**Kick-off: three-finger haptic hand for a forearm prosthesis**

Rehabilitation laboratories want a motorized hand whose wearer can feel what it touches. They order singly, each for one test person. We plan ten a year.

The product is a bare gripper hand: a thumb facing two fingers, worn on a forearm socket. The wearer commands it with one movement, of a foot for example, through a second powered unit that the laboratory already has. The hand therefore opens and closes as one motion, and must send touch back through the same link.

**What it must do**
- Let the wearer feel a contact of 0.5 N at a fingertip pad.
- Hold 0.2 kg between the pads for as long as the wearer likes.
- Squeeze with 14 N at the pads for up to one second.
- Open to at least 75 mm between the tips, and close far enough to pick up a bank card.
- Let go when the power is cut.

**What it must survive**
- A 20 N knock on any fingertip, square to the closing movement.
- An object slipping out at full squeeze, so that the hand slams shut.

**Limits**
- Wrist face to fingertips: 190 mm at most, in any position.
- Body, without the digits and their arms: inside a 65 mm circle.
- Mass: 600 g at most, without cables and drive box.
- Wrist end: no hotter than 48 °C in a room at 25 °C, however long it is used.

**What it connects to**
- The forearm socket has a flat face with four M3 screws, equally spaced on a 47 mm circle.
- The drive box is separate and exists. It gives 48 V DC, 3.5 A continuous and 20 A peak, supplies 5 V for position feedback, and can limit current over time.

Use is indoors and dry, without a glove. Choice of processes and suppliers is open.

---

**What touch and grip ask of the drive**

Holding 0.2 kg means carrying 2 N by friction on two sides. At a friction of 0.8 that takes a pinch of 1.25 N; at 0.3, typical of bare plastic, it takes 3.3 N. The pads therefore need a rubbery skin.

The squeeze sets the peak torque. The thumb's pad lies 67.2 mm from its pivot, so 14 N needs 0.94 N m on the thumb and the same on the fingers.

Touch sets the friction. A fingertip force sensor would need wires across a moving joint, and would feel only where it sits. I read force from motor current and motion instead, which works only if little friction lies between pad and motor. A small motor with a 50:1 gearbox and 2 mN m of friction at its shaft would hide 100 N mm at the jaw, or 1.5 N at the pad: three times the contact to be felt. A worm would also hold on when the power fails.

So the motor is a gearless servomotor: 40 mm across, 43.5 mm long, 260 g, 0.23 N m continuous and 1.0 N m peak. Its encoder gives 1,296,000 counts a turn. A 0.5 N touch on the thumb alone asks 0.5 x 67.2 / 2 = 17 mN m of it, about 0.17 A.

**One motor, two jaws that close together**

Fixed fingers and a moving thumb would be simpler, but a touch on a fixed finger would never reach the motor. Both jaws must move.

The motor lies along the forearm and the jaws swing about an axis across it. Two pivots coupled by spur sectors would still need a right-angle stage, which means two meshes of friction and play. One bevel pinion between two facing wheels turns the corner and drives the wheels opposite ways in a single stage. The upper wheel carries the thumb, the lower one the finger pair, on a common pivot.

The ratio is 2:1, with 20 and 40 teeth of module 0.8. At 97 % efficiency each jaw gets 0.97 N m peak, which is 14.4 N at the pad. A 1:1 pair would give 7 N. A higher ratio would multiply the motor's friction at the pads, for a squeeze that nobody asks for.

At full pinch each mesh carries 970 / 13.8 = 70 N at mid-face. If one jaw alone is blocked it carries 141 N, and the pinion teeth see about 141 / (5 x 0.69 x 0.33) = 124 MPa. Unhardened C45 yields at about 340 MPa, so the root bears it once; fatigue, flank pressure and the blow of a slam must still be worked out. Each wheel keeps 19 teeth and is cut down to 11 mm radius elsewhere, so that the arms pass.

With 70 N or more at the teeth, an open mesh could nip skin or draw in hair, and beside a plain bracket a gap of 9 mm would lead straight to the pinion. So each bracket comes forward 7.5 mm as a fixed hood over its mesh, and four sills on the yoke narrow the way in under the wheels' teeth from 4.8 to 2.6 mm. The hoods clear the wheels by at least 1.3 mm and the opened digits by 5 mm. A 3.5 mm key hole in each ends over the pinion's plain hub.

**A pivot built for a sideways knock**

A 20 N knock on the thumb's pad tilts it with 20 x 67.2 = 1344 N mm. Two 4 mm wide bearings stacked together would each take 336 N, against a static rating of 225 N. So the thumb's carrier is a fork round the yoke's eye, with one 4 x 9 x 4 bearing above the eye and one below, 12.5 mm apart. Each then takes 107 N.

The fingers are easier. Their bearings are 27.8 mm apart and take 20 x 74.3 / 27.8 = 53 N; the smaller is rated at 130 N.

The 4 mm shaft works as a bolt. A cap and one M2.5 screw clamp inner rings, spacers and eye against its head, so the stack has no end play. Grinding a spacer sets each wheel's backlash. Of the knocks, the one on a finger is the worst for shaft and yoke. If the two brackets round head and cap gave no help, it would bend the shaft with 53 x 16.3 / 6.28 = 138 MPa, and the yoke's neck, 6.1 x 3.5 mm, with about 120 MPa.

In each jaw one bearing sits against a shoulder, which takes the gear thrust. Toward the pinion no shoulder holds the jaw, so the outer rings are bonded with retaining compound.

**Ends of travel**

Each jaw swings 40 degrees under power, with 2 more before the open stop. Each stop is a hardened 2.5 mm pin in the yoke with a polyurethane tube on it, running in an arc slot of the hub at 7.8 mm radius. If an object slips out at full squeeze, I estimate 290 N on a pin.

Shut, the thumb's tip has just passed the plane of the finger pads, so a card is caught between all three. The stop comes 2 degrees before the thumb would touch the fingers' sides.

**Carrying load round the motor**

The motor's housing should not be the wrist. A front ring and a rear ring, both 55 mm across, are joined by two struts above and below the motor. The sides stay open for cables and air. The yoke is screwed to the front ring; one dowel locates it, and a second in a slot only stops it turning.

**Digits without knuckles**

Knuckles would need links or tendons, and their friction would mask touch. The digits are rigid and bent. Each is held by two M2.5 screws that clamp steel sleeves, so that the nylon does not creep under the heads. They are sprayed with 0.12 mm of polyurethane rubber.

**Making ten a year**

No tooling pays at this volume.
- Rings, shaft, cap and spacers are turned. The shaft is stainless 420, hardened, with its three diameters ground in one holding.
- Rings and struts are 6061-T6. The slender yoke, brackets, carrier, arms and crossbar are milled from 7075-T6, with bearing seats and holes cut in as few set-ups as possible.
- Gear blanks are turned and their teeth milled gap by gap on an indexing fixture.
- Digits are laser-sintered in PA12, so their curves and pockets need no draft.
- Motor, bearings, pins, screws and plugs are bought.

**Cables and assembly**

Two 4.3 mm cables and an earth lead leave the motor's side. The cables end in keyed plugs of 3 and 12 ways. No wire crosses the pivot.

The motor goes on the front ring first, then adaptor, pinion, struts and rear ring. The thumb's fork, wheel, shaft and bearings are built up on the yoke, which is then screwed on and takes the upper bracket. The finger wheel group follows from below, then cap, lower bracket, upper arm and digits. Each mesh is greased before its bracket covers it, and both are run in at the end.

**Check against the brief**

- One motion: met.
- 0.5 N felt: to be tested. Gear backlash of 0.06 mm is about 0.25 mm at the thumb's pad. Friction and cogging at the motor, not yet known, must stay below 17 mN m.
- 0.2 kg held without limit: to be tested. A lasting 1.3 A gives 1.9 N, which holds 3 N at a friction of 0.8; this depends on the skin staying whole.
- 14 N squeeze: to be tested. The sum gives 14.4 N at an assumed gear efficiency of 97 %, which leaves only 3 % for further losses. If they take more, the digits must be shorter or the motor stronger. One second at 10 A warms the winding by 16 K.
- 75 mm opening: met, about 85 mm.
- Bank card: to be tested; the tips do pass each other's plane.
- Lets go without power: not shown yet. There is no brake, so a held object drops unless friction and cogging keep it; for 0.2 kg that takes 1.25 x 67.2 = 84 mN m at the motor. They must be measured.
- 20 N knock: to be tested. By calculation the thumb's bearings see 107 of their 225 N, but the bond of the rings is unproven. Above about 42 N on the thumb the races would be marked.
- Slamming shut: to be tested. The buffers give enough for the thumb to rub the fingers briefly, so before release the shut stop must come earlier or the buffers be stiffer.
- Length: met, about 170 mm at the longest.
- Body: met without the cables, 55.2 mm over the yoke's foot. The cables leave sideways and bend outside the circle. The laboratories must say whether they may; if not, the motor needs exits along its axis.
- Mass: met, about 520 g estimated.
- Wrist temperature: to be tested. At 4.3 W in the winding, up to 1 W in the encoder and an estimated 0.25 W/K the rise is 21 K, giving 46 °C. There is no temperature sensor, so the drive box must limit the current, and further if the test runs hotter.
- Socket and supply: met, with four M3 threads on 47 mm, and 2.3 A rated and 10 A peak at 48 V.

Other trade-offs and open hazards: the hoods keep fingertips out of the gears, but not dust or a loose hair, so the teeth must be kept clean and, until the hoods' mouths get brush seals, long hair tied back. They also make greasing slower: the lower bracket comes off, and a thin brush reaches the upper mesh past the pinion. A fingertip laid between a hood and an opening digit can still be pinched. So can one between the crossbar and the end of the upper wheel's teeth, which the hoods do not cover: as the hand opens, that end passes through the crossbar's window with 0.5 mm to spare and up to 970 / 16 = 61 N. Both nips stay open: until the drive box caps the opening current, at a value still to be worked out, other hands must stay off the head while it moves. The thumb's pocket encloses its tongue, so its two sleeves must be drawn out before it can be changed. Taking the thumb's carrier off means driving out its stop pin.

design.py (build123d, millimetres) builds the pieces and their assembly, and ends with product, the parts list, where each made piece names the folder of its shop programs. Its other words: bodies: what moves as one, the first standing still; joins: how the copies of a body hold; joints: a tree, each at 0 in the pose drawn; stops: copies that meet at the end of a range; couples: gears, screws, belts and cables; cables: drawn only; order: each copy with the way it comes from, and how far; show: about six seconds of the product at work; stands: false if it is held, hung or bolted down; mounted: what a wall, door or bench holds; part_of: the larger machine; yearly: how many are made in a year; spec: the ratings, loads, sizes and flows of such a product; drives: what moves each axis; tools: tool points with their payload. Part 1 of 2:

FILE: design.py
"""Three-finger haptic hand: one direct-drive servomotor turns a bevel pinion between two facing wheels
of which the upper swings the thumb and the lower the two fingers."""
from math import acos, atan2, cos, degrees, hypot, pi, radians, sin, sqrt, tan

from build123d import *


# ---- Screws and pins; every screw is set with medium threadlocker
M2, M25, M26, M3 = 2, 2.5, 2.6, 3
PITCH = {M2: 0.4, M25: 0.45, M26: 0.45, M3: 0.5}
CLEAR = {M2: 2.2, M25: 2.7, M26: 2.8}  # ISO 273, fine
CAP_D, CAP_H, CAP_KEY = 4.5, 2.5, 2  # head of an ISO 4762 M2.5, and of a JIS B1176 M2.6
CAP_BORE, CAP_SINK = 4.8, 2.7
SET_KEY = 1.5  # of an ISO 4026 M3
PAN_D, PAN_H, PAN_BORE = 3.5, 1.3, 3.8  # head of a JIS B1111 M2
LONG_SCREW, SHORT_SCREW, ARM_SCREW, WHEEL_SCREW, SET_SCREW = 10, 6, 8, 5, 4
DOWEL_D, LONG_DOWEL, SHORT_DOWEL = 2.5, 8, 6  # ISO 2338 m6, pressed into one piece and H7 in the other
EDGE, BREAK = 0.3, 0.2  # lead-in of bores and spigots; a broken edge
SLIP, REAM = 0.01, 0.2  # what a g6 shaft is under its H7 bore, and a drill under its reamer
PRESS, PIN_PRESS = 0.01, 0.02  # what a reamed seat is under its bearing, and under its pin
DOWEL_SEAT = DOWEL_D - PIN_PRESS

# ---- Servomotor, 40 mm frame with a hollow shaft
MOTOR_D, MOTOR_L, MOTOR_SEAM, MOTOR_LID = 40, 43.5, 33, 2
FLANGE_T, FLANGE_CORNERS, FLANGE_HOLE, MOTOR_PCD = 4, 54, 3.5, 47
PILOT_D, PILOT_H = 30, 1.5
OUTPUT_D, OUTPUT_H, OUTPUT_BORE, OUTPUT_PCD, OUTPUT_HOLES, OUTPUT_TAP = 20, 2.5, 6, 15, 6, 4.5
MOTOR_ROOM, BULKHEAD_T, AIR_GAP = 37, 4, 0.3
FRONT_BEARING, REAR_BEARING = (20, 27, 4), (10, 15, 4)  # bore, outside, width
STATOR_Z, STATOR_L, STATOR_BORE, STATOR_SLOTS, END_TURNS = -8, 18, 23, 18, 2.5
POLES, MAGNET_T = 16, 2
DISC_D, DISC_Z, BOARD_Z, BOARD_T = 26, -35, -39.5, 1  # encoder
COVER_SCREW_Z = -35
CABLE_D, EARTH_D, BUSH_D, BUSH_L = 4.3, 1.5, 6.5, 3
POWER_EXIT, ENCODER_EXIT = -29, -37  # along the motor, on its far side

# ---- Cage
RING_D, FRONT_T, REAR_T, REAR_BORE = 55, 7.5, 4, 36
FRONT_BORE, PILOT_DEPTH, RING_DOWEL_DRILL = 23, 2, 6
STRUT_L, STRUT_W, STRUT_T, STRUT_CHAMFER, STRUT_Z = 51, 22, 6, 4, 20.5
STRUT_SCREW_Z, STRUT_SCREW_PITCH = 23.2, 6
STRUT_TAP, STRUT_DRILL = 6.5, 8
STRUT_HOLES = [(k * STRUT_SCREW_PITCH, side * STRUT_SCREW_Z) for side in (1, -1) for k in (-1, 0, 1)]
CORNERS = [(MOTOR_PCD / 2 * cos(radians(a)), MOTOR_PCD / 2 * sin(radians(a))) for a in range(45, 360, 90)]

# ---- Head: x from the front ring's face, z from the motor axis
PIVOT_X = -28
FOOT_T, FOOT_Y, FOOT_Z, FOOT_SCREW_Y = 8, 27, 6, 23.5
FOOT_HOLES = [(FOOT_SCREW_Y, 0), (-FOOT_SCREW_Y, 0)]
FOOT_DOWELS, FOOT_DOWEL_DEPTH, FOOT_DOWEL_DRILL = [(20, 3.5), (-20, -3.5)], 3.5, 4.5
FOOT_SLOT_L, FOOT_SLOT_W = 3, DOWEL_D + 0.04  # the first dowel locates the yoke; the second only clocks it, in a slot that points at the first
WEB_T, WEB_Y, WEB_KNEE, NOSE_R = 5, 20.5, -14.5, 8.5
WINDOW_Y, WINDOW_X, WINDOW_R = 12.5, -17.5, 5.5
BRACKET_TOP, BRACKET_UNDER, BRACKET_Y, BRACKET_SLOPE = 20, 12.2, 21, 10.5
HOOD_X, HOOD_Z = -15.5, 3  # each bracket is also its mesh's guard: it reaches this far forward, and down to the yoke's web
SILL_ANGLE, SILL_R, SILL_L, SILL_W, SILL_H = 46, 11.7, 4.9, 1.5, 9.4  # about the pivot; they stand under the wheels' teeth at the hoods' mouths
BRACKET_W, BRACKET_FILLET, BRACKET_NOSE, BRACKET_NOSE_R = 8, 5, 4, 2.5
STEP_X, STEP_Z, KEY_HOLE = -21.5, 17, 3.5
BRACKET_GAP = 0.5  # to the front ring: the pivot alone locates a bracket
BRACKET_SCREW_Y, BRACKET_SEAT = 16.3, 8
BRACKET_HOLES = [(-FOOT_T / 2, side * BRACKET_SCREW_Y) for side in (1, -1)]

# ---- Pivot: a fixed bolt. Its screw draws cap, inner rings, spacers and yoke together against its head, so that the stack
# has no end play whatever its parts measure. Head and cap slide in the brackets, which only steady them. Screw at 0.25 N m.
SHAFT_D, SHAFT_HEAD, JOURNAL_D, SHAFT_NECK, SHAFT_END = 4, 5.5, 3, 16.8, -14.5
SHAFT_TAP, SHAFT_DRILL = 4, 5.5
SHAFT_CAP_END, SHAFT_CAP_REAM, SHAFT_CAP_DRILL = 17.5, 4, 4.5
JAW_BEARING, BEARING_TOP = (SHAFT_D, 9, 4), 11  # 684ZZ, static rating 225 N; it stands a little out of its wheel
ARM_BEARING = (JOURNAL_D, 7, 3)  # 683ZZ, 130 N; it is free along its journal, so that the lower bearing alone sets the fingers' height
# The outer rings turn with the jaws. Each is a light press in its bare seat and is bonded there with anaerobic retaining compound for close fits,
# which holds the jaw against a push toward the pinion, where no shoulder does. The inner rings slide onto the shaft and stay dry
JAW_SEAT, ARM_SEAT = JAW_BEARING[1] - PRESS, ARM_BEARING[1] - PRESS
RING_WALL, BALL_R, RACE, RACE_PLAY = 0.7, 0.5, 0.2, 0.02  # a bearing's inner ring, and the groove that its balls run in
SHOULDER_BORE, BOSS_D, POCKET_D = 7.8, 11, 11.5  # the shoulder under a wheel's bearing takes the teeth's thrust
LAND_D, LAND_H = SHAFT_D + 2 * RING_WALL, 0.5  # what bears on an inner ring
SPACER_D, SPACER_BORE = 7.5, 4.05  # each is ground to its jaw's measured parts, and sets that wheel's backlash
# The thumb's carrier is a fork round the yoke's eye, with one bearing over the eye and one under it.
THUMB_SPAN, FORK_PLAY = 12.5, 0.5  # between those bearings' centres; the fork's room along the pivot
EYE_D, EYE_NECK = 7, 65  # the fork's back swings in a slot round the eye, which ends this many degrees to each side of its neck
RELIEF_D, RELIEF_DEPTH, NOTCH_W = 9.4, 0.4, 3  # in the lower arm's recess: room for the thumb's bearing, and the notches to the stop slot

# ---- Straight bevel gears, 20 degrees; they are run in, and kept under a film of light grease, which also keeps them bright
MODULE, PINION_TEETH, WHEEL_TEETH, PRESSURE, FACE, BACKLASH = 0.8, 20, 40, 20, 5, 0.06
RATIO = WHEEL_TEETH / PINION_TEETH
CONE = MODULE / 2 * hypot(PINION_TEETH, WHEEL_TEETH)
ADDENDUM, DEDENDUM = MODULE, 1.25 * MODULE
SECTOR_TEETH, WHEEL_FLOOR, WHEEL_BACK, WHEEL_CUT_R, WHEEL_FILLET = 19, 6.5, 10, 11, 4
SECTOR = SECTOR_TEETH * 180 / WHEEL_TEETH  # to each side
WHEEL_PIN_R, WHEEL_SINK = 8, 1.4
WHEEL_SCREWS = (-14, 106, 226)
WHEEL_DOWEL = 16
PINION_TOE, PINION_END, PINION_HUB, PINION_BORE = 11.3, 22.5, 13, 6  # from the cones' apex
SET_Z, SET_ANGLES, SET_FLAT, SET_FLAT_L = 19.5, (180, 90), 2.5, 4
ADAPTOR_T, ADAPTOR_NECK, ADAPTOR_SPIGOT = 2.5, 9, 3

# ---- Jaws: x along each arm from the pivot
ARM_W, HUB_R, HUB_FILLET, SPIGOT_D, CARRIER_Z = 10, 10.8, 3, 10.5, 3
JAW_PLANE, CROSSBAR_H = 7, 14  # thumb and crossbar are centred this far above the motor axis
CROSSBAR_X0, CROSSBAR_WINDOW, CROSSBAR_X1, LUG_T = 13.2, 17.8, 21.3, 3.5
LIP_W, LIP_H = 1.2, 0.5  # the step that the crossbar butts against
ARM_TOP, ARM_UNDER, ARM_TAIL, ARM_NOTCH, ARM_END, ARM_CORNER, ARM_CHAMFER = 21.2, 17.3, 4.4, 5.2, 19, 2, 0.8
ARM_EYE, ARM_EYE_CHAMFER = 4.8, 0.5
ARM_HOLES, ARM_GRIP = [(16.4, 2.4), (16.4, -2.4)], 5.3
TONGUE_W, TONGUE_T, TONGUE_END, TONGUE_CORNER, TONGUE_FILLET = 8, 5, 34.5, 1, 1.6  # inside the fingers
THUMB_NECK, THUMB_TONGUE_W, THUMB_STEP, THUMB_SEAT = 28, 6, 27, 7.5  # the tongue is thicker beyond the step
FINGER_SCREWS, THUMB_SCREWS = (22.5, 31.5), (31, 40)
FINGER_Z, DIGIT_GRIP = 12.5, 5.5  # each finger from the jaw plane; a screw's head from its tongue
PRINT_PLAY, PRINT_BORE, HEAD_WINDOW = 0.25, 5.4, 2.5  # a finger's rear counterbore opens toward the arm
# Each digit's screw clamps a steel sleeve, not the nylon. The sleeve is tight in the digit, and its nose is a dowel in the tongue.
SLEEVE_D, SLEEVE_HOLE, SLEEVE_NOSE, SLEEVE_FLANGE_D, SLEEVE_FLANGE_T = 4, 3.9, 0.8, 5, 0.5
# Each jaw's stop is a hardened dowel in the yoke with a length of polyurethane tube on it, in an arc slot of the hub.
STOP_R, STOP_ANGLE, STOP_SLOT, BUFFER_D, BUFFER_L = 7.8, -60, 4.4, 4, 3.5
STOP_PIN_LEAD, STOP_PIN_TAPER, STOP_PIN_ROUND = 0.4, 15, 0.2  # ends of an ISO 8734 pin

# Digits, root to tip: x, y, heading, width, height, fullness (2 is an ellipse); a crease lies between two runs.
FINGER = [
    [(18, -4.3, 0, 22.5, 14.5, 5), (27.5, -2.7, 4, 19.5, 16.5, 3.2)],
    [(38, 4, 24, 16, 16.5, 2.5), (49.5, 9.8, 43, 13, 15, 2.4)],
    [(55.8, 18.7, 55, 13.5, 15, 2.5), (61, 26.6, 68, 11.5, 13, 2.7)],
    [(62.4, 33.3, 85, 12.3, 13.3, 3.4), (62.9, 39.5, 100, 11.5, 12.5, 4.3)],
    [(62.8, 40.3, 100, 10.7, 11.7, 4.2), (62.7, 40.8, 100, 8.5, 9.5, 4)],
]
THUMB = [
    [(25.3, 1.6, 10, 20, 15.5, 4), (32.7, 0.3, -3, 18.3, 17.5, 2.9)],
    [(42.5, -5.8, -32, 16, 17, 2.7), (53.6, -12, -46, 13, 15.2, 2.3)],
    [(58, -17.8, -55, 14, 16, 2.3), (62.6, -24.4, -62, 12, 15, 2.4), (64.8, -27.4, -69, 9.5, 11.4, 2.3), (65.5, -29, -70, 4.5, 5.6, 2)],
]

# ---- Cable ends
PLUG_L, POWER_PLUG, ENCODER_PLUG = 18, (3, 1, 4.2), (6, 2, 3)  # ways across and high, and their pitch
RING_TERMINAL_HOLE = 3.2  # hole in the ring
RING_TERMINAL_B = 5.7  # ring's outer diameter
RING_TERMINAL_T = 0.75  # ring thickness
RING_TERMINAL_F = 5  # from the stud's axis to the sleeve
RING_TERMINAL_H = 10  # sleeve length
RING_TERMINAL_BARREL = 3.3  # barrel's outer diameter; its bore is BARREL - 2 T
RING_TERMINAL_BARRELL = 4.8  # barrel length
RING_TERMINAL_SLEEVE = 4.3  # sleeve diameter before crimping

# ---- Pose and travel
AXIS_Z = RING_D / 2
THUMB_POSE, FINGER_POSE, WHEEL_POSE = 241, 139, 19.5  # about the pivot, from +x
# Each jaw, from this pose. Shut, the thumb's pad has just passed the plane of the two fingers' pads, so that a card is
# pinched between the three; the buffers stop it there, 2 degrees before its tip would touch the fingers' sides.
SHUT, OPEN, OVERTRAVEL = -21.5, 18.5, 2  # the driver brakes by OPEN, and the buffers lie the overtravel beyond it
PINION_POSE = -45 - RATIO * (WHEEL_POSE % (360 / WHEEL_TEETH))  # a gap faces a tooth of each wheel

# ---- Sizes that follow
REAR_X = FRONT_T + STRUT_L
OUTPUT_X = FRONT_T - OUTPUT_H
RING_DOWEL_DEPTH = LONG_DOWEL - FOOT_DOWEL_DEPTH + EDGE
UPPER_SEAT, LOWER_SEAT = JAW_PLANE + CROSSBAR_H / 2, JAW_PLANE - CROSSBAR_H / 2
BEARING_SEAT = BEARING_TOP - JAW_BEARING[2]
UPPER_LAND, LOWER_LAND = WEB_T / 2, BEARING_TOP - THUMB_SPAN  # the faces of the yoke's eye
BEARING_FOOT = LOWER_LAND - JAW_BEARING[2]  # the underside of the thumb's lower bearing
FORK_Z, BOSS_END = LOWER_LAND - FORK_PLAY, BEARING_FOOT + FORK_PLAY
POCKET_Z = LOWER_LAND + LAND_H
SPACER_L, LOWER_SPACER_L = BEARING_SEAT - UPPER_LAND, BEARING_SEAT + BEARING_FOOT
SHAFT_TOP = ARM_UNDER + ARM_BEARING[2]
SHAFT_CAP_L = SHAFT_CAP_END - BEARING_TOP
SLEEVE_L = DIGIT_GRIP + SLEEVE_NOSE
ADAPTOR_SHOULDER = OUTPUT_X - PIVOT_X - PINION_END
ADAPTOR_L = OUTPUT_X - PIVOT_X - PINION_TOE - 0.5
ADAPTOR_FLAT_Z = OUTPUT_X - PIVOT_X - SET_Z - SET_FLAT_L / 2
THUMB_TO_WHEEL = WHEEL_POSE - THUMB_POSE  # where each wheel's sector points, seen from its arm
FINGER_TO_WHEEL = -WHEEL_POSE - FINGER_POSE
FINGER_SEAT = CROSSBAR_H / 2 + TONGUE_T - FINGER_Z  # the tongue's outer face, from the finger's middle
UP = (Align.CENTER, Align.CENTER, Align.MIN)
DOWN = (Align.CENTER, Align.CENTER, Align.MAX)


def polar(radius, angle):
    return radius * cos(radians(angle)), radius * sin(radians(angle))


def near(shapes, *points):
    """Of these vertices or edges, the one nearest to each point."""
    return [shapes.sort_by_distance(Vector(*p))[0] for p in points]


def turned(points):
    """Half a section through (radius, z), to revolve about Z."""
    with BuildSketch(Plane.XZ) as half:
        Polygon(*points, align=None)
    return half.sketch


def tube(bore, outside, z0, z1):
    return turned([(bore / 2, z0), (outside / 2, z0), (outside / 2, z1), (bore / 2, z1)])


# ---------------------------------------------------------------- cage
def make_front_ring():
    with BuildPart() as ring:
        Cylinder(RING_D / 2, FRONT_T, align=UP)
        Hole(FRONT_BORE / 2)
        with Locations((0, 0, FRONT_T)):
            Hole(PILOT_D / 2, PILOT_DEPTH)  # H7 seat of the motor's pilot
        ends = ring.edges().filter_by(GeomType.CIRCLE).group_by(Axis.Z)
        chamfer(ends[0] + ends[-1], EDGE)
        with Locations(*CORNERS, *FOOT_HOLES):
            Hole(M25 / 2)
        with Locations(*[Location(p, (180, 0, 0)) for p in FOOT_DOWELS]):
            Hole(DOWEL_SEAT / 2, RING_DOWEL_DEPTH)
            Hole((DOWEL_D - REAM) / 2, RING_DOWEL_DRILL)
        with Locations(*[Location(p, (180, 0, 0)) for p in STRUT_HOLES]):
            CounterBoreHole(CLEAR[M25] / 2, CAP_BORE / 2, CAP_SINK)
    return ring.part


def make_rear_ring():
    with BuildPart() as ring:
        Cylinder(RING_D / 2, REAR_T, align=UP)
        Hole(REAR_BORE / 2)
        chamfer(ring.edges().filter_by(GeomType.CIRCLE), EDGE)
        with Locations(*CORNERS):
            Hole(M3 / 2)  # for the forearm socket
        with Locations(*[(x, y, REAR_T) for x, y in STRUT_HOLES]):
            CounterBoreHole(CLEAR[M25] / 2, CAP_BORE / 2, CAP_H)
    return ring.part


def make_strut():
    with BuildPart() as strut:
        Box(STRUT_L, STRUT_W, STRUT_T, align=UP)
        chamfer(strut.edges().filter_by(Axis.X).group_by(Axis.Z)[-1], STRUT_CHAMFER)
        for end in (1, -1):
            with Locations(Plane((end * STRUT_L / 2, 0, STRUT_SCREW_Z - STRUT_Z), (0, 1, 0), (end, 0, 0))):
                with GridLocations(STRUT_SCREW_PITCH, 0, 3, 1):
                    Hole(M25 / 2, STRUT_TAP)
                    Hole((M25 - PITCH[M25]) / 2, STRUT_DRILL)
    return strut.part


# ---------------------------------------------------------------- head
STOP_PINS = [(PIVOT_X + x, y) for x, y in (polar(STOP_R, side * STOP_ANGLE) for side in (1, -1))]


def yoke_outline():
    lean = atan2(WEB_Y, WEB_KNEE - PIVOT_X) + acos(NOSE_R / hypot(WEB_Y, WEB_KNEE - PIVOT_X))
    x, y = polar(NOSE_R, degrees(lean))
    half = [(PIVOT_X + x, y), (WEB_KNEE, WEB_Y), (-FOOT_T, WEB_Y), (-FOOT_T, FOOT_Y), (0, FOOT_Y), (0, WINDOW_Y), (WINDOW_X, WINDOW_Y)]
    with BuildSketch() as outline:
        with BuildLine():
            Polyline(*half, *[(u, -v) for u, v in reversed(half)], close=True)
        make_face()
        fillet(near(outline.vertices(), (WINDOW_X, WINDOW_Y), (WINDOW_X, -WINDOW_Y)), WINDOW_R)
    return outline.sketch


def yoke_mouth():
    """The nose is open round the eye, so that the thumb's fork slides on from the front"""
    with BuildSketch() as mouth:
        with BuildLine(mode=Mode.PRIVATE) as way:
            CenterArc((PIVOT_X, 0), (POCKET_D + EYE_D) / 4, EYE_NECK, 360 - 2 * EYE_NECK)
        SlotArc(way.wire(), (POCKET_D - EYE_D) / 2)
        with Locations((PIVOT_X, 0)):
            Rectangle(NOSE_R, POCKET_D, align=(Align.MAX, Align.CENTER))
            Circle(EYE_D / 2, mode=Mode.SUBTRACT)
    return mouth.sketch


def make_yoke():
    with BuildPart() as yoke:
        extrude(yoke_outline(), FOOT_Z, both=True)
        with Locations(*[(-FOOT_T, 0, side * (WEB_T / 2 + FOOT_Z / 2)) for side in (1, -1)]):
            Box(-2 * PIVOT_X, 2 * FOOT_Y, FOOT_Z, align=(Align.MAX, Align.CENTER, Align.CENTER), mode=Mode.SUBTRACT)
        sides = yoke.edges().filter_by(Axis.X).group_by(Axis.Y)
        chamfer(sides[0] + sides[-1], EDGE)
        extrude(yoke_mouth(), WEB_T, both=True, mode=Mode.SUBTRACT)
        with Locations(*[Pos(PIVOT_X, 0, 0) * Rot(Z=side * SILL_ANGLE) * Pos(SILL_R, 0, 0) for side in (1, -1)]):
            Box(SILL_L, SILL_W, SILL_H, align=(Align.MIN, Align.CENTER, Align.CENTER))  # a sill over the web and one under it
        with Locations((PIVOT_X, 0, POCKET_Z)):
            Cylinder(POCKET_D / 2, WEB_T, align=DOWN, mode=Mode.SUBTRACT)  # room for the thumb's boss under the eye
        with Locations((PIVOT_X, 0, LOWER_LAND)):
            Cylinder(LAND_D / 2, UPPER_LAND - LOWER_LAND, align=UP)
            Hole(SHAFT_D / 2)
        with Locations(*STOP_PINS):
            Hole(DOWEL_SEAT / 2)
        with Locations(*BRACKET_HOLES):
            Hole(M25 / 2)
        with Locations(*[Plane((-FOOT_T, y, z), z_dir=(-1, 0, 0)) for y, z in FOOT_HOLES]):
            CounterBoreHole(CLEAR[M25] / 2, CAP_BORE / 2, CAP_SINK)
        locating, clocking = [Plane((0, y, z), (0, y, z), (1, 0, 0)) for y, z in FOOT_DOWELS]
        with Locations(locating):
            Hole(DOWEL_D / 2, FOOT_DOWEL_DEPTH + EDGE)
        with BuildSketch(clocking):
            SlotOverall(FOOT_SLOT_L, FOOT_SLOT_W)
        extrude(amount=-FOOT_DOWEL_DEPTH - EDGE, mode=Mode.SUBTRACT)
        with Locations(locating, clocking):
            Hole((DOWEL_D - REAM) / 2, FOOT_DOWEL_DRILL)
    return yoke.part


def bracket_outline():
    nose = PIVOT_X - BRACKET_NOSE
    half = [(-BRACKET_GAP, BRACKET_Y), (HOOD_X, BRACKET_Y), (HOOD_X, BRACKET_W / 2), (nose, BRACKET_W / 2)]
    with BuildSketch() as outline:
        Polygon(*half, *[(x, -y) for x, y in reversed(half)], align=None)
        fillet(near(outline.vertices(), (HOOD_X, BRACKET_W / 2), (HOOD_X, -BRACKET_W / 2)), BRACKET_FILLET)
        fillet(outline.vertices().group_by(Axis.X)[0], BRACKET_NOSE_R)
    return outline.sketch


def make_bracket():
    back = (Align.MAX, Align.CENTER, Align.MAX)
    with BuildPart() as bracket:
        extrude(Pos(Z=HOOD_Z) * bracket_outline(), BRACKET_TOP - HOOD_Z, dir=(0, 0, 1))
        shoulders = bracket.edges().filter_by(Axis.X).group_by(Axis.Z)[-1].sort_by(Axis.Y)
        chamfer([shoulders[0], shoulders[-1]], BRACKET_SLOPE)
        with Locations((0, 0, BRACKET_UNDER)):
            Box(-2 * PIVOT_X, 2 * WINDOW_Y, BRACKET_UNDER, align=back, mode=Mode.SUBTRACT)  # the arch over the pinion
        with Locations((0, 0, FOOT_Z)):
            Box(FOOT_T + BRACKET_GAP, 2 * FOOT_Y, FOOT_Z, align=back, mode=Mode.SUBTRACT)  # sits on the yoke's foot
        with Locations((STEP_X, 0, BRACKET_TOP)):
            Box(-PIVOT_X, BRACKET_Y, BRACKET_TOP - STEP_Z, align=back, mode=Mode.SUBTRACT)  # room for the upper arm
        with Locations((PIVOT_X, 0, STEP_Z)):
            Hole(SHAFT_HEAD / 2)
        with Locations((-FOOT_T, 0, BRACKET_TOP)):
            Hole(KEY_HOLE / 2)  # lets a key reach the pinion's set screws
        with Locations(*[(x, y, BRACKET_TOP) for x, y in BRACKET_HOLES]):
            CounterBoreHole(CLEAR[M25] / 2, CAP_BORE / 2, BRACKET_TOP - BRACKET_SEAT)
    return bracket.part


def make_pivot_shaft():
    with BuildPart() as shaft:
        for d, z0, z1 in ((SHAFT_D, SHAFT_END, BEARING_TOP), (SHAFT_HEAD, BEARING_TOP, SHAFT_NECK), (JOURNAL_D, SHAFT_NECK, SHAFT_TOP)):
            with Locations((0, 0, z0)):
                Cylinder((d - SLIP) / 2, z1 - z0, align=UP)
        rims = shaft.edges().filter_by(GeomType.CIRCLE)
        chamfer(near(rims, *[(SHAFT_HEAD, 0, z) for z in (SHAFT_END, SHAFT_NECK, SHAFT_TOP)]), EDGE)
        with Locations(Location((0, 0, SHAFT_END), (180, 0, 0))):
            Hole(M25 / 2, SHAFT_TAP)
            Hole((M25 - PITCH[M25]) / 2, SHAFT_DRILL)
    return shaft.part


def make_shaft_cap():
    """Its mouth, at z = 0, bears on the lowest inner ring; its floor stays clear of the shaft's end"""
    with BuildPart() as cap:
        Cylinder((SHAFT_HEAD - SLIP) / 2, SHAFT_CAP_L, align=UP)
        chamfer(cap.edges().group_by(Axis.Z)[-1], EDGE)
        with Locations(Rot(180, 0, 0)):
            CounterBoreHole(CLEAR[M25] / 2, SHAFT_D / 2, SHAFT_CAP_REAM)
            Hole((SHAFT_D - REAM) / 2, SHAFT_CAP_DRILL)
    return cap.part


def make_spacer(length):
    """Its rim centres it in the hub until the shaft is through; only its two noses touch"""
    with BuildPart() as spacer:
        revolve(tube(SPACER_BORE, LAND_D, 0, length), Axis.Z)
        bore = spacer.edges().filter_by(GeomType.CIRCLE).group_by(SortBy.RADIUS)[0]
        chamfer(bore, BREAK)
        revolve(tube(LAND_D, SPACER_D, EDGE, length - EDGE), Axis.Z)
    return spacer.part


def make_stop_buffer():
    """Cut from 4 x 2.5 polyurethane tube, 95 Shore A"""
    with BuildPart() as buffer:
        revolve(tube(DOWEL_SEAT, BUFFER_D, 0, BUFFER_L), Axis.Z)
    return buffer.part


# ---------------------------------------------------------------- gears: the cones' apex is the origin
def cone_angle(teeth):
    return atan2(teeth, PINION_TEETH + WHEEL_TEETH - teeth)


def cone_point(teeth, height, distance=CONE):
    """(radius, z) at a height over the pitch cone, measured at the heel and shrinking toward the apex."""
    angle, share = cone_angle(teeth), distance / CONE
    return share * (CONE * sin(angle) + height * cos(angle)), share * (CONE * cos(angle) - height * sin(angle))


def flank(teeth, steps=6):
    """One side of a tooth gap at the heel, root to over the tip: (half width, height), an involute on the back cone."""
    pitch = MODULE * teeth / 2 / cos(cone_angle(teeth))
    base, root, top = pitch * cos(radians(PRESSURE)), pitch - DEDENDUM, pitch + 1.2 * ADDENDUM
    roll = lambda r: sqrt(max(r * r / base ** 2 - 1, 0)) - acos(min(base / r, 1))
    points = []
    for radius in (root + (top - root) * k / steps for k in range(steps + 1)):
        angle = (pi * MODULE + BACKLASH) / 4 / pitch + roll(radius) - roll(pitch)
        points.append((radius * sin(angle), radius * cos(angle) - pitch))
    return points


def tooth_gap(teeth):
    """The gap that lies toward +x, tapering to the apex."""
    along = Vector(sin(cone_angle(teeth)), 0, cos(cone_angle(teeth)))
    with BuildPart() as gap:
        for distance in (CONE - FACE - 1, CONE + 0.3):
            side = [(w * distance / CONE, -h * distance / CONE) for w, h in flank(teeth)]
            other = [(-w, h) for w, h in side]
            with BuildSketch(Plane(along * distance, (0, 1, 0), along)):
                with BuildLine():
                    Spline(*side)
                    Line(side[-1], other[-1])
                    Spline(*other[::-1])
                    Line(other[0], side[0])
                make_face()
        loft(ruled=True)
    return gap.part


def wheel_profile():
    slope = tan(cone_angle(WHEEL_TEETH))
    toe, heel = cone_point(WHEEL_TEETH, ADDENDUM, CONE - FACE), cone_point(WHEEL_TEETH, ADDENDUM)
    bore = SPIGOT_D / 2
    return [(bore, WHEEL_FLOOR + EDGE), (bore + EDGE, WHEEL_FLOOR), (toe[0] - (WHEEL_FLOOR - toe[1]) / slope, WHEEL_FLOOR), toe, heel,
            (heel[0] - (WHEEL_BACK - heel[1]) / slope, WHEEL_BACK), (bore, WHEEL_BACK)]


def wheel_outline():
    """The sector, and the cut-down rest that lets the arm pass."""
    reach = 1.1 * CONE
    with BuildSketch() as outline:
        with BuildLine():
            Polyline(polar(reach, SECTOR), (0, 0), polar(reach, -SECTOR))
            CenterArc((0, 0), reach, -SECTOR, 2 * SECTOR)
        make_face()
        Circle(WHEEL_CUT_R)
        fillet(near(outline.vertices(), polar(WHEEL_CUT_R, SECTOR), polar(WHEEL_CUT_R, -SECTOR)), WHEEL_FILLET)
    return outline.sketch


WHEEL_GAPS = [-SECTOR + k * 360 / WHEEL_TEETH for k in range(SECTOR_TEETH + 1)]
PINION_GAPS = [(k + 0.5) * 360 / PINION_TEETH for k in range(PINION_TEETH)]


def make_bevel_wheel():
    gap = tooth_gap(WHEEL_TEETH)
    with BuildPart() as wheel:
        revolve(turned(wheel_profile()), Axis.Z)
        extrude(wheel_outline(), WHEEL_BACK, dir=(0, 0, 1), mode=Mode.INTERSECT)
        with BuildSketch():
            Polygon((0, 0), polar(CONE, SECTOR), (-CONE, CONE), (-CONE, -CONE), polar(CONE, -SECTOR), align=None)
        extrude(amount=WHEEL_FLOOR, mode=Mode.SUBTRACT)  # no rim beyond the last tooth
        with Locations(*[Rot(Z=a) for a in WHEEL_GAPS]):
            add(gap, mode=Mode.SUBTRACT)
        with Locations(*[(*polar(WHEEL_PIN_R, a), WHEEL_BACK) for a in WHEEL_SCREWS]):
            CounterBoreHole(CLEAR[M2] / 2, PAN_BORE / 2, WHEEL_SINK)
        with Locations((*polar(WHEEL_PIN_R, WHEEL_DOWEL), WHEEL_BACK)):
            Hole(DOWEL_D / 2)
    return wheel.part


def pinion_profile():
    heel, bore, hub = cone_point(PINION_TEETH, ADDENDUM), PINION_BORE / 2, PINION_HUB / 2
    return [(bore, PINION_TOE), (heel[0] * PINION_TOE / heel[1], PINION_TOE), heel, (hub, heel[1] + (heel[0] - hub) * tan(cone_angle(PINION_TEETH))),
            (hub, PINION_END - EDGE), (hub - EDGE, PINION_END), (bore + EDGE, PINION_END), (bore, PINION_END - EDGE)]


def make_pinion():
    gap = tooth_gap(PINION_TEETH)
    with BuildPart() as pinion:
        revolve(turned(pinion_profile()), Axis.Z)
        with Locations(*[Rot(Z=a) for a in PINION_GAPS]):
            add(gap, mode=Mode.SUBTRACT)
        with Locations(*[Plane((*polar(PINION_HUB / 2, a), SET_Z), z_dir=(*polar(1, a), 0)) for a in SET_ANGLES]):
            Hole(M3 / 2, PINION_HUB / 2 - SET_FLAT + 0.5)
    return pinion.part


ADAPTOR_FLATS = [180 - a for a in SET_ANGLES]  # it faces the pinion


def make_adaptor():
    """Couples the pinion to the motor's hollow shaft"""
    spigot, stub = (OUTPUT_BORE - SLIP) / 2, (PINION_BORE - SLIP) / 2
    with BuildPart() as adaptor:
        revolve(turned([(0, -ADAPTOR_SPIGOT), (spigot, -ADAPTOR_SPIGOT), (spigot, 0), (OUTPUT_D / 2, 0), (OUTPUT_D / 2, ADAPTOR_T), (ADAPTOR_NECK / 2, ADAPTOR_T),
                        (ADAPTOR_NECK / 2, ADAPTOR_SHOULDER), (stub, ADAPTOR_SHOULDER), (stub, ADAPTOR_L), (0, ADAPTOR_L)]), Axis.Z)
        rims = adaptor.edges().filter_by(GeomType.CIRCLE).group_by(Axis.Z)
        chamfer(rims[0] + rims[-1], EDGE)
        with PolarLocations(OUTPUT_PCD / 2, OUTPUT_HOLES):
            Hole(CLEAR[M26] / 2)
        with Locations(*[Rot(Z=a) * Pos(SET_FLAT, 0, ADAPTOR_FLAT_Z) for a in ADAPTOR_FLATS]):
            Box(PINION_BORE, PINION_BORE, ADAPTOR_L, align=(Align.MIN, Align.CENTER, Align.MIN), mode=Mode.SUBTRACT)
    return adaptor.part


# ---------------------------------------------------------------- jaws: z from the motor axis
THUMB_PINS = [polar(WHEEL_PIN_R, THUMB_TO_WHEEL + a) for a in (*WHEEL_SCREWS, WHEEL_DOWEL)]
FINGER_PINS = [polar(WHEEL_PIN_R, FINGER_TO_WHEEL - a) for a in (*WHEEL_SCREWS, WHEEL_DOWEL)]
STOP_SLACK = degrees((STOP_SLOT - BUFFER_D) / 2 / STOP_R)
WIDEST = OPEN + OVERTRAVEL
STOP_SWEEP = WIDEST - SHUT - 2 * STOP_SLACK  # the buffer meets one end of the slot at each
THUMB_SLOT = (STOP_ANGLE - THUMB_POSE - WIDEST + STOP_SLACK, STOP_SWEEP)
FINGER_SLOT = (-STOP_ANGLE - FINGER_POSE + WIDEST - STOP_SLACK, -STOP_SWEEP)
FINGER_SLOT_ENDS = (FINGER_SLOT[0], sum(FINGER_SLOT))


def stop_slot(start, sweep):
    with BuildSketch() as slot:
        with BuildLine(mode=Mode.PRIVATE) as way:
            CenterArc((0, 0), STOP_R, start, sweep)
        SlotArc(way.wire(), STOP_SLOT)
    return slot.sketch


def hub_and_arm(end):
    root = sqrt(HUB_R ** 2 - ARM_W ** 2 / 4)
    with BuildSketch() as outline:
        Circle(HUB_R)
        Rectangle(end, ARM_W, align=(Align.MIN, Align.CENTER))
        fillet(near(outline.vertices(), (root, ARM_W / 2), (root, -ARM_W / 2)), HUB_FILLET)
        fillet(outline.vertices().group_by(Axis.X)[-1], ARM_CORNER)
    return outline.sketch


def with_tongue(arm):
    """An arm's outline, drawn out into the tongue that a finger is screwed to."""
    with BuildSketch() as outline:
        add(arm)
        Rectangle(TONGUE_END, TONGUE_W, align=(Align.MIN, Align.CENTER))
        fillet(outline.vertices().group_by(Axis.X)[-1], TONGUE_CORNER)
        fillet(near(outline.vertices(), (ARM_END, TONGUE_W / 2), (ARM_END, -TONGUE_W / 2)), TONGUE_FILLET)
    return outline.sketch


def thumb_carrier_outline():
    with BuildSketch() as outline:
        add(hub_and_arm(THUMB_NECK))
        Polygon((THUMB_NECK - ARM_CORNER, -ARM_W / 2), (THUMB_SCREWS[1], -THUMB_TONGUE_W / 2), (THUMB_SCREWS[1], THUMB_TONGUE_W / 2), (THUMB_NECK - ARM_CORNER, ARM_W / 2), align=None)
        with Locations((THUMB_SCREWS[1], 0)):
            Circle(THUMB_TONGUE_W / 2)
    return outline.sketch


def make_thumb_carrier():
    with BuildPart() as carrier:
        extrude(Pos(Z=CARRIER_Z) * thumb_carrier_outline(), THUMB_SEAT - CARRIER_Z, dir=(0, 0, 1))
        with Locations((THUMB_STEP, 0, WHEEL_FLOOR)):
            Box(2 * THUMB_STEP, 3 * HUB_R, HUB_R, align=(Align.MAX, Align.CENTER, Align.MIN), mode=Mode.SUBTRACT)  # the wheel's seat
        with Locations((0, 0, WHEEL_FLOOR)):
            Cylinder(SPIGOT_D / 2 - SLIP, WHEEL_BACK - WHEEL_FLOOR, align=UP)  # centres the wheel and holds the upper bearing
        with Locations((0, 0, CARRIER_Z)):
            Cylinder(BOSS_D / 2, CARRIER_Z - BOSS_END, align=DOWN)  # holds the lower one, under the yoke's eye
        chamfer(carrier.edges().group_by(Axis.Z)[-1], EDGE)
        with Locations((0, 0, WHEEL_BACK)):
            CounterBoreHole(SHOULDER_BORE / 2, JAW_SEAT / 2, WHEEL_BACK - BEARING_SEAT)
        with Locations(Location((0, 0, BOSS_END), (180, 0, 0))):
            Hole(JAW_SEAT / 2, LOWER_LAND + EDGE - BOSS_END)  # this bearing stops on the eye's land
        with Locations(Location((0, 0, FORK_Z), (0, 0, -THUMB_POSE))):
            Box(BOSS_D, 2 * BOSS_D, CARRIER_Z - FORK_Z, align=(Align.MIN, Align.CENTER, Align.MIN), mode=Mode.SUBTRACT)  # the fork's gap, toward the wrist
        with Locations(*THUMB_PINS[:-1]):
            Hole(M2 / 2)
        with Locations(THUMB_PINS[-1]):
            Hole(DOWEL_SEAT / 2)
        with Locations(*[(x, 0, THUMB_SEAT) for x in THUMB_SCREWS]):
            CounterBoreHole(M25 / 2, SLEEVE_D / 2, SLEEVE_NOSE)
        extrude(stop_slot(*THUMB_SLOT), WHEEL_BACK, both=True, mode=Mode.SUBTRACT)
    return carrier.part


def lower_arm_outline():
    return with_tongue(hub_and_arm(ARM_END))


def make_lower_arm():
    ahead = (Align.MIN, Align.CENTER, Align.MIN)
    with BuildPart() as arm:
        extrude(Pos(Z=-WHEEL_FLOOR) * lower_arm_outline(), WHEEL_FLOOR + LOWER_SEAT + LIP_H, dir=(0, 0, 1))
        with Locations((CROSSBAR_X0 - LIP_W, 0, -CARRIER_Z)):
            Box(3 * HUB_R, 3 * HUB_R, HUB_R, align=(Align.MAX, Align.CENTER, Align.MIN), mode=Mode.SUBTRACT)  # passes under the yoke
        with Locations((CROSSBAR_X0, 0, LOWER_SEAT)):
            Box(TONGUE_END, 2 * ARM_W, LIP_H, align=ahead, mode=Mode.SUBTRACT)
        with Locations((ARM_END, 0, LOWER_SEAT - 2 * TONGUE_T)):
            Box(TONGUE_END, 2 * ARM_W, TONGUE_T, align=ahead, mode=Mode.SUBTRACT)
        with Locations((0, 0, -WHEEL_FLOOR)):
            Cylinder(SPIGOT_D / 2 - SLIP, WHEEL_BACK - WHEEL_FLOOR, align=DOWN)
        chamfer(arm.edges().group_by(Axis.Z)[0], EDGE)
        with Locations(Location((0, 0, -WHEEL_BACK), (180, 0, 0))):
            CounterBoreHole(SHOULDER_BORE / 2, JAW_SEAT / 2, WHEEL_BACK - BEARING_SEAT)
        with Locations(*FINGER_PINS[:-1]):
            Hole(M2 / 2)
        with Locations(FINGER_PINS[-1]):
            Hole(DOWEL_SEAT / 2)
        with Locations(*[Location((x, y, -WHEEL_FLOOR), (180, 0, 0)) for x, y in ARM_HOLES]):
            CounterBoreHole(CLEAR[M2] / 2, PAN_BORE / 2, WHEEL_FLOOR + LOWER_SEAT - ARM_GRIP)
        with Locations(*[Location((x, 0, LOWER_SEAT - TONGUE_T), (180, 0, 0)) for x in FINGER_SCREWS]):
            CounterBoreHole(M25 / 2, SLEEVE_D / 2, SLEEVE_NOSE)
        extrude(stop_slot(*FINGER_SLOT), WHEEL_BACK, both=True, mode=Mode.SUBTRACT)
        with Locations((0, 0, BEARING_FOOT)):
            Cylinder(POCKET_D / 2, WEB_T, align=UP, mode=Mode.SUBTRACT)  # the recess for the thumb's boss
            Cylinder(RELIEF_D / 2, RELIEF_DEPTH, align=DOWN, mode=Mode.SUBTRACT)
            with Locations(*[Rot(Z=a) for a in FINGER_SLOT_ENDS]):
                Box(STOP_R, NOTCH_W, WEB_T, align=ahead, mode=Mode.SUBTRACT)  # leaves a blunt corner where the stop slot meets the recess
    return arm.part


def upper_arm_body():
    with BuildSketch() as outline:
        with Locations((-ARM_TAIL, 0)):
            Rectangle(ARM_TAIL + ARM_END, ARM_W, align=(Align.MIN, Align.CENTER))
        fillet(outline.vertices(), ARM_CORNER)
    return outline.sketch


def make_upper_arm():
    with BuildPart() as arm:
        extrude(Pos(Z=UPPER_SEAT - LIP_H) * upper_arm_body(), ARM_TOP - UPPER_SEAT + LIP_H)
        chamfer(arm.edges().group_by(Axis.Z)[-1], ARM_CHAMFER)
        extrude(Pos(Z=UPPER_SEAT) * with_tongue(upper_arm_body()), TONGUE_T, dir=(0, 0, 1))
        with Locations((ARM_NOTCH, 0, ARM_UNDER)):
            Box(2 * ARM_W, 2 * ARM_W, ARM_W, align=(Align.MAX, Align.CENTER, Align.MAX), mode=Mode.SUBTRACT)  # reaches over the bracket
        with Locations((CROSSBAR_X0, 0, UPPER_SEAT)):
            Box(TONGUE_END, 2 * ARM_W, LIP_H, align=(Align.MIN, Align.CENTER, Align.MAX), mode=Mode.SUBTRACT)
        with Locations((0, 0, ARM_TOP)):
            CounterSinkHole(ARM_EYE / 2, ARM_EYE / 2 + ARM_EYE_CHAMFER, counter_sink_angle=90)
        with Locations((0, 0, SHAFT_TOP)):
            Cylinder(ARM_SEAT / 2, ARM_BEARING[2], align=DOWN, mode=Mode.SUBTRACT)
        with Locations(*[(x, y, ARM_TOP) for x, y in ARM_HOLES]):
            CounterBoreHole(CLEAR[M2] / 2, PAN_BORE / 2, ARM_TOP - UPPER_SEAT - ARM_GRIP)
        with Locations(*[(x, 0, UPPER_SEAT + TONGUE_T) for x in FINGER_SCREWS]):
            CounterBoreHole(M25 / 2, SLEEVE_D / 2, SLEEVE_NOSE)
    return arm.part


def make_crossbar():
    with BuildPart() as bar:
        with BuildSketch(Plane.XZ):
            with Locations((CROSSBAR_X0, 0)):
                Rectangle(CROSSBAR_X1 - CROSSBAR_X0, CROSSBAR_H, align=(Align.MIN, Align.CENTER))
                Rectangle(CROSSBAR_WINDOW - CROSSBAR_X0, CROSSBAR_H - 2 * LUG_T, align=(Align.MIN, Align.CENTER), mode=Mode.SUBTRACT)  # the upper wheel's teeth pass here
        extrude(amount=ARM_W / 2, both=True)
        seams = bar.edges().filter_by(Axis.X).group_by(Axis.Z)
        chamfer(seams[0] + seams[-1], EDGE)
        for side in (1, -1):
            with Locations(*[Plane((x, y, side * CROSSBAR_H / 2), z_dir=(0, 0, side)) for x, y in ARM_HOLES]):
                Hole(M2 / 2, LUG_T)
    return bar.part


# ---------------------------------------------------------------- digits: z from each one's middle
def digit_section(x, y, heading, width, height, fullness, points=24):
    plane = Plane((x, y, 0), (*polar(1, heading + 90), 0), (*polar(1, heading), 0))
    rim = []
    for u, v in (polar(1, 360 * k / points - 90) for k in range(points)):
        reach = (abs(u) ** fullness + abs(v) ** fullness) ** (-1 / fullness)
        rim.append(plane.from_local_coords((reach * u * width / 2, reach * v * height / 2)))
    return Face(Wire([Edge.make_spline(rim, periodic=True, parameters=list(range(points + 1)))]))


def phalanges(runs):
    """The sections of each phalanx; it begins on the last one of the phalanx before."""
    return [[digit_section(*row) for row in (runs[k - 1][-1:] if k else []) + run] for k, run in enumerate(runs)]


def make_index_finger():
    with BuildPart() as finger:
        for sections in phalanges(FINGER):
            loft(sections)
        with BuildSketch(Plane.XY.offset(FINGER_SEAT)):
            Rectangle(TONGUE_END + PRINT_PLAY, TONGUE_W + 2 * PRINT_PLAY, align=(Align.MIN, Align.CENTER))
        extrude(amount=-FINGER_Z, mode=Mode.SUBTRACT)  # takes the tongue
        with BuildSketch(Plane.XY.offset(CROSSBAR_H / 2 - FINGER_Z + PRINT_PLAY)):
            Rectangle(CROSSBAR_X1 + PRINT_PLAY, ARM_W + 2 * PRINT_PLAY, align=(Align.MIN, Align.CENTER))
        extrude(amount=-FINGER_Z, mode=Mode.SUBTRACT)  # clears the crossbar
        with BuildSketch():
            Rectangle(ARM_END + PRINT_PLAY, ARM_W + 2 * PRINT_PLAY, align=(Align.MIN, Align.CENTER))
        extrude(amount=FINGER_Z, both=True, mode=Mode.SUBTRACT)  # clears the arm's end
        with Locations(*[(x, 0, FINGER_Z) for x in FINGER_SCREWS]):
            CounterBoreHole(SLEEVE_HOLE / 2, PRINT_BORE / 2, FINGER_Z - FINGER_SEAT - DIGIT_GRIP + SLEEVE_FLANGE_T, FINGER_Z + 1)
        with Locations((FINGER_SCREWS[0], 0, FINGER_SEAT + DIGIT_GRIP)):
            Box(PRINT_BORE, HEAD_WINDOW, FINGER_Z, align=(Align.MAX, Align.CENTER, Align.MIN), mode=Mode.SUBTRACT)
    return finger.part


def make_middle_finger():
    index = make_index_finger()
    with BuildPart() as finger:
        add(index)
        mirror(about=Plane.XY, mode=Mode.REPLACE)
    return finger.part


def make_thumb():
    seat = THUMB_SEAT - JAW_PLANE
    with BuildPart() as thumb:
        for sections in phalanges(THUMB):
            loft(sections)
        with BuildSketch(Plane.XY.offset(seat)):
            add(thumb_carrier_outline())
            offset(amount=PRINT_PLAY)
        extrude(amount=CARRIER_Z - THUMB_SEAT - 2 * PRINT_PLAY, dir=(0, 0, 1), mode=Mode.SUBTRACT)  # takes the tongue
        with Locations(*[(x, 0, FINGER_Z) for x in THUMB_SCREWS]):
            CounterBoreHole(SLEEVE_HOLE / 2, PRINT_BORE / 2, FINGER_Z - seat - DIGIT_GRIP + SLEEVE_FLANGE_T, FINGER_Z - seat + 1)
    return thumb.part


def make_digit_sleeve():
    """The screw's head bears on z = 0"""
    with BuildPart() as sleeve:
        Cylinder(SLEEVE_FLANGE_D / 2, SLEEVE_FLANGE_T, align=DOWN)
        Cylinder(SLEEVE_D / 2 - SLIP, SLEEVE_L, align=DOWN)
        chamfer(sleeve.edges().group_by(Axis.Z)[0], BREAK)
        Hole(CLEAR[M25] / 2)
    return sleeve.part


# ---------------------------------------------------------------- servomotor: z = 0 is its flange's face
def make_motor_case():
    with BuildPart() as case:
        with BuildSketch():
            Rectangle(MOTOR_D, MOTOR_D)
            Circle(FLANGE_CORNERS / 2, mode=Mode.INTERSECT)
            with Locations(*CORNERS):
                Circle(FLANGE_HOLE / 2, mode=Mode.SUBTRACT)
        extrude(amount=-FLANGE_T)
        Cylinder(MOTOR_D / 2, MOTOR_SEAM, align=DOWN)
        Cylinder(PILOT_D / 2 - SLIP, PILOT_H, align=UP)
        ends = case.edges().group_by(Axis.Z)
        chamfer(ends[0] + ends[-1], EDGE)
        revolve(turned([(0, PILOT_H), (OUTPUT_D / 2 + 0.5, PILOT_H), (OUTPUT_D / 2 + 0.5, 0), (FRONT_BEARING[1] / 2, 0), (FRONT_BEARING[1] / 2, -FLANGE_T),
                        (MOTOR_ROOM / 2, -FLANGE_T), (MOTOR_ROOM / 2, BULKHEAD_T - MOTOR_SEAM), (REAR_BEARING[1] / 2, BULKHEAD_T - MOTOR_SEAM),
                        (REAR_BEARING[1] / 2, -MOTOR_SEAM), (0, -MOTOR_SEAM)]), Axis.Z, mode=Mode.SUBTRACT)
        with Locations(Plane((MOTOR_ROOM / 2, 0, POWER_EXIT), z_dir=(1, 0, 0))):
            Cylinder(BUSH_D / 2, (MOTOR_D - MOTOR_ROOM) / 2 + BUSH_L, align=UP)
            Cylinder(CABLE_D / 2, 3 * BUSH_L, mode=Mode.SUBTRACT)
    return case.part


def make_motor_cover():
    r, room, lid = MOTOR_D / 2, MOTOR_ROOM / 2, MOTOR_LID - MOTOR_L
    with BuildPart() as cover:
        revolve(turned([(room, -MOTOR_SEAM), (r, -MOTOR_SEAM), (r, lid + EDGE), (r - EDGE, lid), (r, lid - EDGE), (r, -MOTOR_L), (OUTPUT_BORE / 2 + 1, -MOTOR_L),
                        (OUTPUT_BORE / 2 + 1, lid), (room, lid)]), Axis.Z)
        fillet(cover.edges().group_by(Axis.Z)[0].sort_by(SortBy.RADIUS)[-1], 0.6)
        with Locations(Plane((room, 0, ENCODER_EXIT), z_dir=(1, 0, 0))):
            Cylinder(BUSH_D / 2, r - room + BUSH_L, align=UP)
            Cylinder(CABLE_D / 2, 3 * BUSH_L, mode=Mode.SUBTRACT)
        with Locations(Plane((-r, 0, COVER_SCREW_Z), z_dir=(-1, 0, 0))):
            CounterSinkHole(0.5, 1.1, 1.2, 90)
    return cover.part

def make_motor_stator():
    """Laminations with their slots"""
    slot = (MOTOR_ROOM - STATOR_BORE) / 2 - 2.5
    with BuildPart() as stator:
        with BuildSketch(Plane.XY.offset(STATOR_Z)):
            Circle(MOTOR_ROOM / 2)
            Circle(STATOR_BORE / 2, mode=Mode.SUBTRACT)
            with PolarLocations(STATOR_BORE / 2 + 0.7 + slot / 2, STATOR_SLOTS):
                Rectangle(slot, slot / 2, mode=Mode.SUBTRACT)
        extrude(amount=-STATOR_L)
    return stator.part


def make_motor_winding():
    """Potted three-phase winding"""
    slot = (MOTOR_ROOM - STATOR_BORE) / 2 - 2.5
    with BuildPart() as winding:
        with BuildSketch(Plane.XY.offset(STATOR_Z)):
            with PolarLocations(STATOR_BORE / 2 + 0.7 + slot / 2, STATOR_SLOTS):
                Rectangle(slot, slot / 2)
        extrude(amount=-STATOR_L)
        for z in (STATOR_Z, STATOR_Z - STATOR_L - END_TURNS):
            revolve(tube(STATOR_BORE + 1, MOTOR_ROOM - 3, z, z + END_TURNS), Axis.Z)
    return winding.part


def make_motor_rotor():
    """Hollow shaft with its magnets and the code disc"""
    bore, rear, iron = OUTPUT_BORE / 2, REAR_BEARING[0] / 2, STATOR_BORE / 2 - AIR_GAP - MAGNET_T
    shoulder = BULKHEAD_T - MOTOR_SEAM
    with BuildPart() as rotor:
        revolve(turned([(bore, OUTPUT_H), (OUTPUT_D / 2, OUTPUT_H), (OUTPUT_D / 2, -FLANGE_T - 1), (iron, -FLANGE_T - 1), (iron, STATOR_Z - STATOR_L), (rear + 1, STATOR_Z - STATOR_L),
                        (rear + 1, shoulder), (rear, shoulder), (rear, DISC_Z), (DISC_D / 2, DISC_Z), (DISC_D / 2, DISC_Z - 0.8), (rear, DISC_Z - 0.8), (rear, BOARD_Z - BOARD_T), (bore, BOARD_Z - BOARD_T)]), Axis.Z)
        with BuildSketch(Plane.XY.offset(STATOR_Z)):
            Circle(iron + MAGNET_T)
            with PolarLocations(iron + MAGNET_T / 2, POLES):
                Rectangle(2 * MAGNET_T, 0.5, mode=Mode.SUBTRACT)
            Circle(iron, mode=Mode.SUBTRACT)
        extrude(amount=-STATOR_L)
        with Locations((0, 0, OUTPUT_H)):
            with PolarLocations(OUTPUT_PCD / 2, OUTPUT_HOLES):
                Hole(M26 / 2, OUTPUT_TAP)
    return rotor.part


def make_motor_bearing(size):
    """Both rings and the balls as one solid"""
    bore, outside, width = size
    with BuildPart() as bearing:
        revolve(tube(bore, outside, -width, 0), Axis.Z)
        for z in (-EDGE, -width):
            revolve(tube(bore + 2 * RING_WALL, outside - 2 * RING_WALL, z, z + EDGE), Axis.Z, mode=Mode.SUBTRACT)
    return bearing.part


def make_encoder_board():
    """The encoder's board with its reflective read head"""
    with BuildPart() as board:
        revolve(tube(REAR_BEARING[0] + 2, MOTOR_ROOM, -BOARD_T, 0), Axis.Z)
        with Locations((0, DISC_D / 2 - 2)):
            Box(6, 4, DISC_Z - BOARD_Z - 1.8, align=UP)
        with Locations((0, -DISC_D / 2)):
            Box(5, 5, 1, align=UP)  # interpolator and line driver
    return board.part


# ---------------------------------------------------------------- standard parts
def make_cap_screw(d, length):
    with BuildPart() as screw:
        Cylinder(CAP_D / 2, CAP_H, align=UP)
        Cylinder(d / 2, length, align=DOWN)
        ends = screw.edges().group_by(Axis.Z)
        chamfer(ends[0] + ends[-1], 0.25)
        with BuildSketch(Plane.XY.offset(CAP_H)):
            RegularPolygon(CAP_KEY / 2, 6, major_radius=False)
        extrude(amount=-1.4, mode=Mode.SUBTRACT)
    return screw.part


def make_pan_screw(length):
    with BuildPart() as screw:
        Cylinder(PAN_D / 2, PAN_H, align=UP)
        fillet(screw.edges().group_by(Axis.Z)[-1], 0.7)
        Cylinder(M2 / 2, length, align=DOWN)
        chamfer(screw.edges().group_by(Axis.Z)[0], 0.2)
        with BuildSketch(Plane.XY.offset(PAN_H)):
            Rectangle(2, 0.5)
            Rectangle(0.5, 2)
        extrude(amount=-0.9, mode=Mode.SUBTRACT)
    return screw.part


def make_set_screw():
    with BuildPart() as screw:
        Cylinder(M3 / 2, SET_SCREW, align=DOWN)
        chamfer(screw.edges().group_by(Axis.Z)[0], 0.35)
        with BuildSketch():
            RegularPolygon(SET_KEY / 2, 6, major_radius=False)
        extrude(amount=-1.6, mode=Mode.SUBTRACT)
    return screw.part


def make_dowel(length):
    with BuildPart() as dowel:
        Cylinder(DOWEL_D / 2, length, align=UP)
        chamfer(dowel.edges().filter_by(GeomType.CIRCLE), DOWEL_D / 10)
    return dowel.part


def make_stop_pin():
    """Its tapered end, at z = 0, goes into the yoke."""
    r = DOWEL_D / 2
    with BuildPart() as pin:
        revolve(turned([(0, 0), (r - STOP_PIN_LEAD * tan(radians(STOP_PIN_TAPER)), 0), (r, STOP_PIN_LEAD), (r, LONG_DOWEL), (0, LONG_DOWEL)]), Axis.Z)
        fillet(pin.edges().filter_by(GeomType.CIRCLE).sort_by(Axis.Z)[-1], STOP_PIN_ROUND)
    return pin.part


def make_inner_ring(size):
    bore, _, width = size
    with BuildPart() as ring:
        revolve(tube(bore, bore + 2 * RING_WALL, -width, 0), Axis.Z)
        with Locations((0, 0, -width / 2)):
            Torus(bore / 2 + RING_WALL - RACE + BALL_R, BALL_R + RACE_PLAY, mode=Mode.SUBTRACT)
    return ring.part


def make_outer_ring(size):
    """One solid with its balls and two shields"""
    bore, outside, width = size
    with BuildPart() as ring:
        revolve(tube(bore + 2 * RING_WALL + 0.06, outside, -width, 0), Axis.Z)
        with Locations((0, 0, -width / 2)):
            Torus(bore / 2 + RING_WALL - RACE + BALL_R, BALL_R)
        for z in (-0.2, -width):
            revolve(tube(bore, outside - 1, z, z + 0.2), Axis.Z, mode=Mode.SUBTRACT)
    return ring.part


def make_plug(size):
    """A latching, keyed crimp housing; the cable enters at the origin."""
    across, high, pitch = size
    with BuildPart() as plug:
        Box(PLUG_L, across * pitch + 1, high * pitch + 2, align=(Align.MIN, Align.CENTER, Align.CENTER))
        with Locations((PLUG_L * 0.7, 0, high * pitch / 2 + 1)):
            Box(PLUG_L / 2, pitch, 1.5, align=UP)
        with BuildSketch(Plane.YZ.offset(PLUG_L)):
            with GridLocations(pitch, pitch, across, high):
                Rectangle(0.6 * pitch, 0.6 * pitch)
        extrude(amount=-PLUG_L / 3, mode=Mode.SUBTRACT)
    return plug.part


def make_ring_terminal_terminal():
    with BuildPart() as terminal:
        with BuildSketch():
            Circle(RING_TERMINAL_B / 2)
            with Locations((RING_TERMINAL_F / 2 - 0.1, 0)):
                Rectangle(RING_TERMINAL_F - 0.2, 0.85 * RING_TERMINAL_BARREL)  # the neck, which runs into the barrel
            Circle(RING_TERMINAL_HOLE / 2, mode=Mode.SUBTRACT)
        extrude(amount=RING_TERMINAL_T)
        with BuildSketch(Plane.YZ.offset(RING_TERMINAL_F - 0.8)):
            with Locations((0, RING_TERMINAL_BARREL / 2)):
                Circle(RING_TERMINAL_BARREL / 2)
                Circle(RING_TERMINAL_BARREL / 2 - RING_TERMINAL_T, mode=Mode.SUBTRACT)
        extrude(amount=RING_TERMINAL_BARRELL)
    return terminal.part


def make_ring_terminal_sleeve():
    with BuildPart() as sleeve:
        with BuildSketch(Plane.YZ.offset(RING_TERMINAL_F)):
            with Locations((0, RING_TERMINAL_BARREL / 2)):
                Circle(RING_TERMINAL_SLEEVE / 2)
                Circle(RING_TERMINAL_BARREL / 2 + 0.03, mode=Mode.SUBTRACT)
        extrude(amount=RING_TERMINAL_H)
        fillet(sleeve.edges().filter_by(GeomType.CIRCLE).group_by(Axis.X)[-1].sort_by(SortBy.RADIUS)[-1], 0.2)
    return sleeve.part


# ---------------------------------------------------------------- places
HAND = Pos(0, 0, AXIS_Z)
OVER = Rot(180, 0, 0)
SIDES = (Location(), OVER)  # the upper half of the head, and the lower
PIVOT = HAND * Pos(PIVOT_X, 0, 0)
THUMB_AT, FINGERS_AT = PIVOT * Rot(Z=THUMB_POSE), PIVOT * Rot(Z=FINGER_POSE)
WHEELS_AT = [PIVOT * side * Rot(Z=WHEEL_POSE) for side in SIDES]
BEARINGS_AT = [PIVOT * Pos(Z=BEARING_TOP), PIVOT * Pos(Z=LOWER_LAND), PIVOT * OVER * Pos(Z=BEARING_TOP)]  # two for the thumb, one for the lower arm
STOPS_AT = [HAND * side * Pos(*STOP_PINS[0], WEB_T / 2) for side in SIDES]
THUMB_SCREWS_AT = [THUMB_AT * Pos(x, 0, THUMB_SEAT + DIGIT_GRIP) for x in THUMB_SCREWS]
FINGER_SCREWS_AT = [FINGERS_AT * Pos(Z=JAW_PLANE) * side * Pos(x, 0, FINGER_Z + FINGER_SEAT + DIGIT_GRIP) for side in SIDES for x in FINGER_SCREWS]


def facing_back(x, y=0, z=0):
    return HAND * Plane((x, y, z), (0, 1, 0), (1, 0, 0)).location


def facing_front(x, y=0, z=0):
    return HAND * Plane((x, y, z), (0, 1, 0), (-1, 0, 0)).location


MOTOR_AT = facing_front(FRONT_T)
PINION_AT = facing_back(PIVOT_X) * Rot(Z=PINION_POSE)
ROTOR_TURN = Rot(Z=180 - PINION_POSE)
POWER_END, ENCODER_END, EARTH_END = (163, 26, 3.1), (141, 26, 4), (102, 34, RING_TERMINAL_SLEEVE / 2)
PLUG_WAY, EARTH_WAY = -90, -15
EARTH_AT = Pos(EARTH_END) * Rot(Z=EARTH_WAY + 180) * Pos(-RING_TERMINAL_F - RING_TERMINAL_H, 0, -RING_TERMINAL_BARREL / 2)

if __name__ == "__main__":
    strut, bracket, wheel, sleeve = make_strut(), make_bracket(), make_bevel_wheel(), make_digit_sleeve()
    long_screw, short_screw, adaptor_screw = make_cap_screw(M25, LONG_SCREW), make_cap_screw(M25, SHORT_SCREW), make_cap_screw(M26, SHORT_SCREW)
    arm_screw, wheel_screw, set_screw = make_pan_screw(ARM_SCREW), make_pan_screw(WHEEL_SCREW), make_set_screw()
    long_dowel, short_dowel, stop_pin, buffer = make_dowel(LONG_DOWEL), make_dowel(SHORT_DOWEL), make_stop_pin(), make_stop_buffer()
    inner_ring, outer_ring = make_inner_ring(JAW_BEARING), make_outer_ring(JAW_BEARING)
    assembly = Compound(children=[
        facing_back(0) * make_front_ring(),  # Front ring-1
        facing_back(REAR_X) * make_rear_ring(),  # Rear ring-1
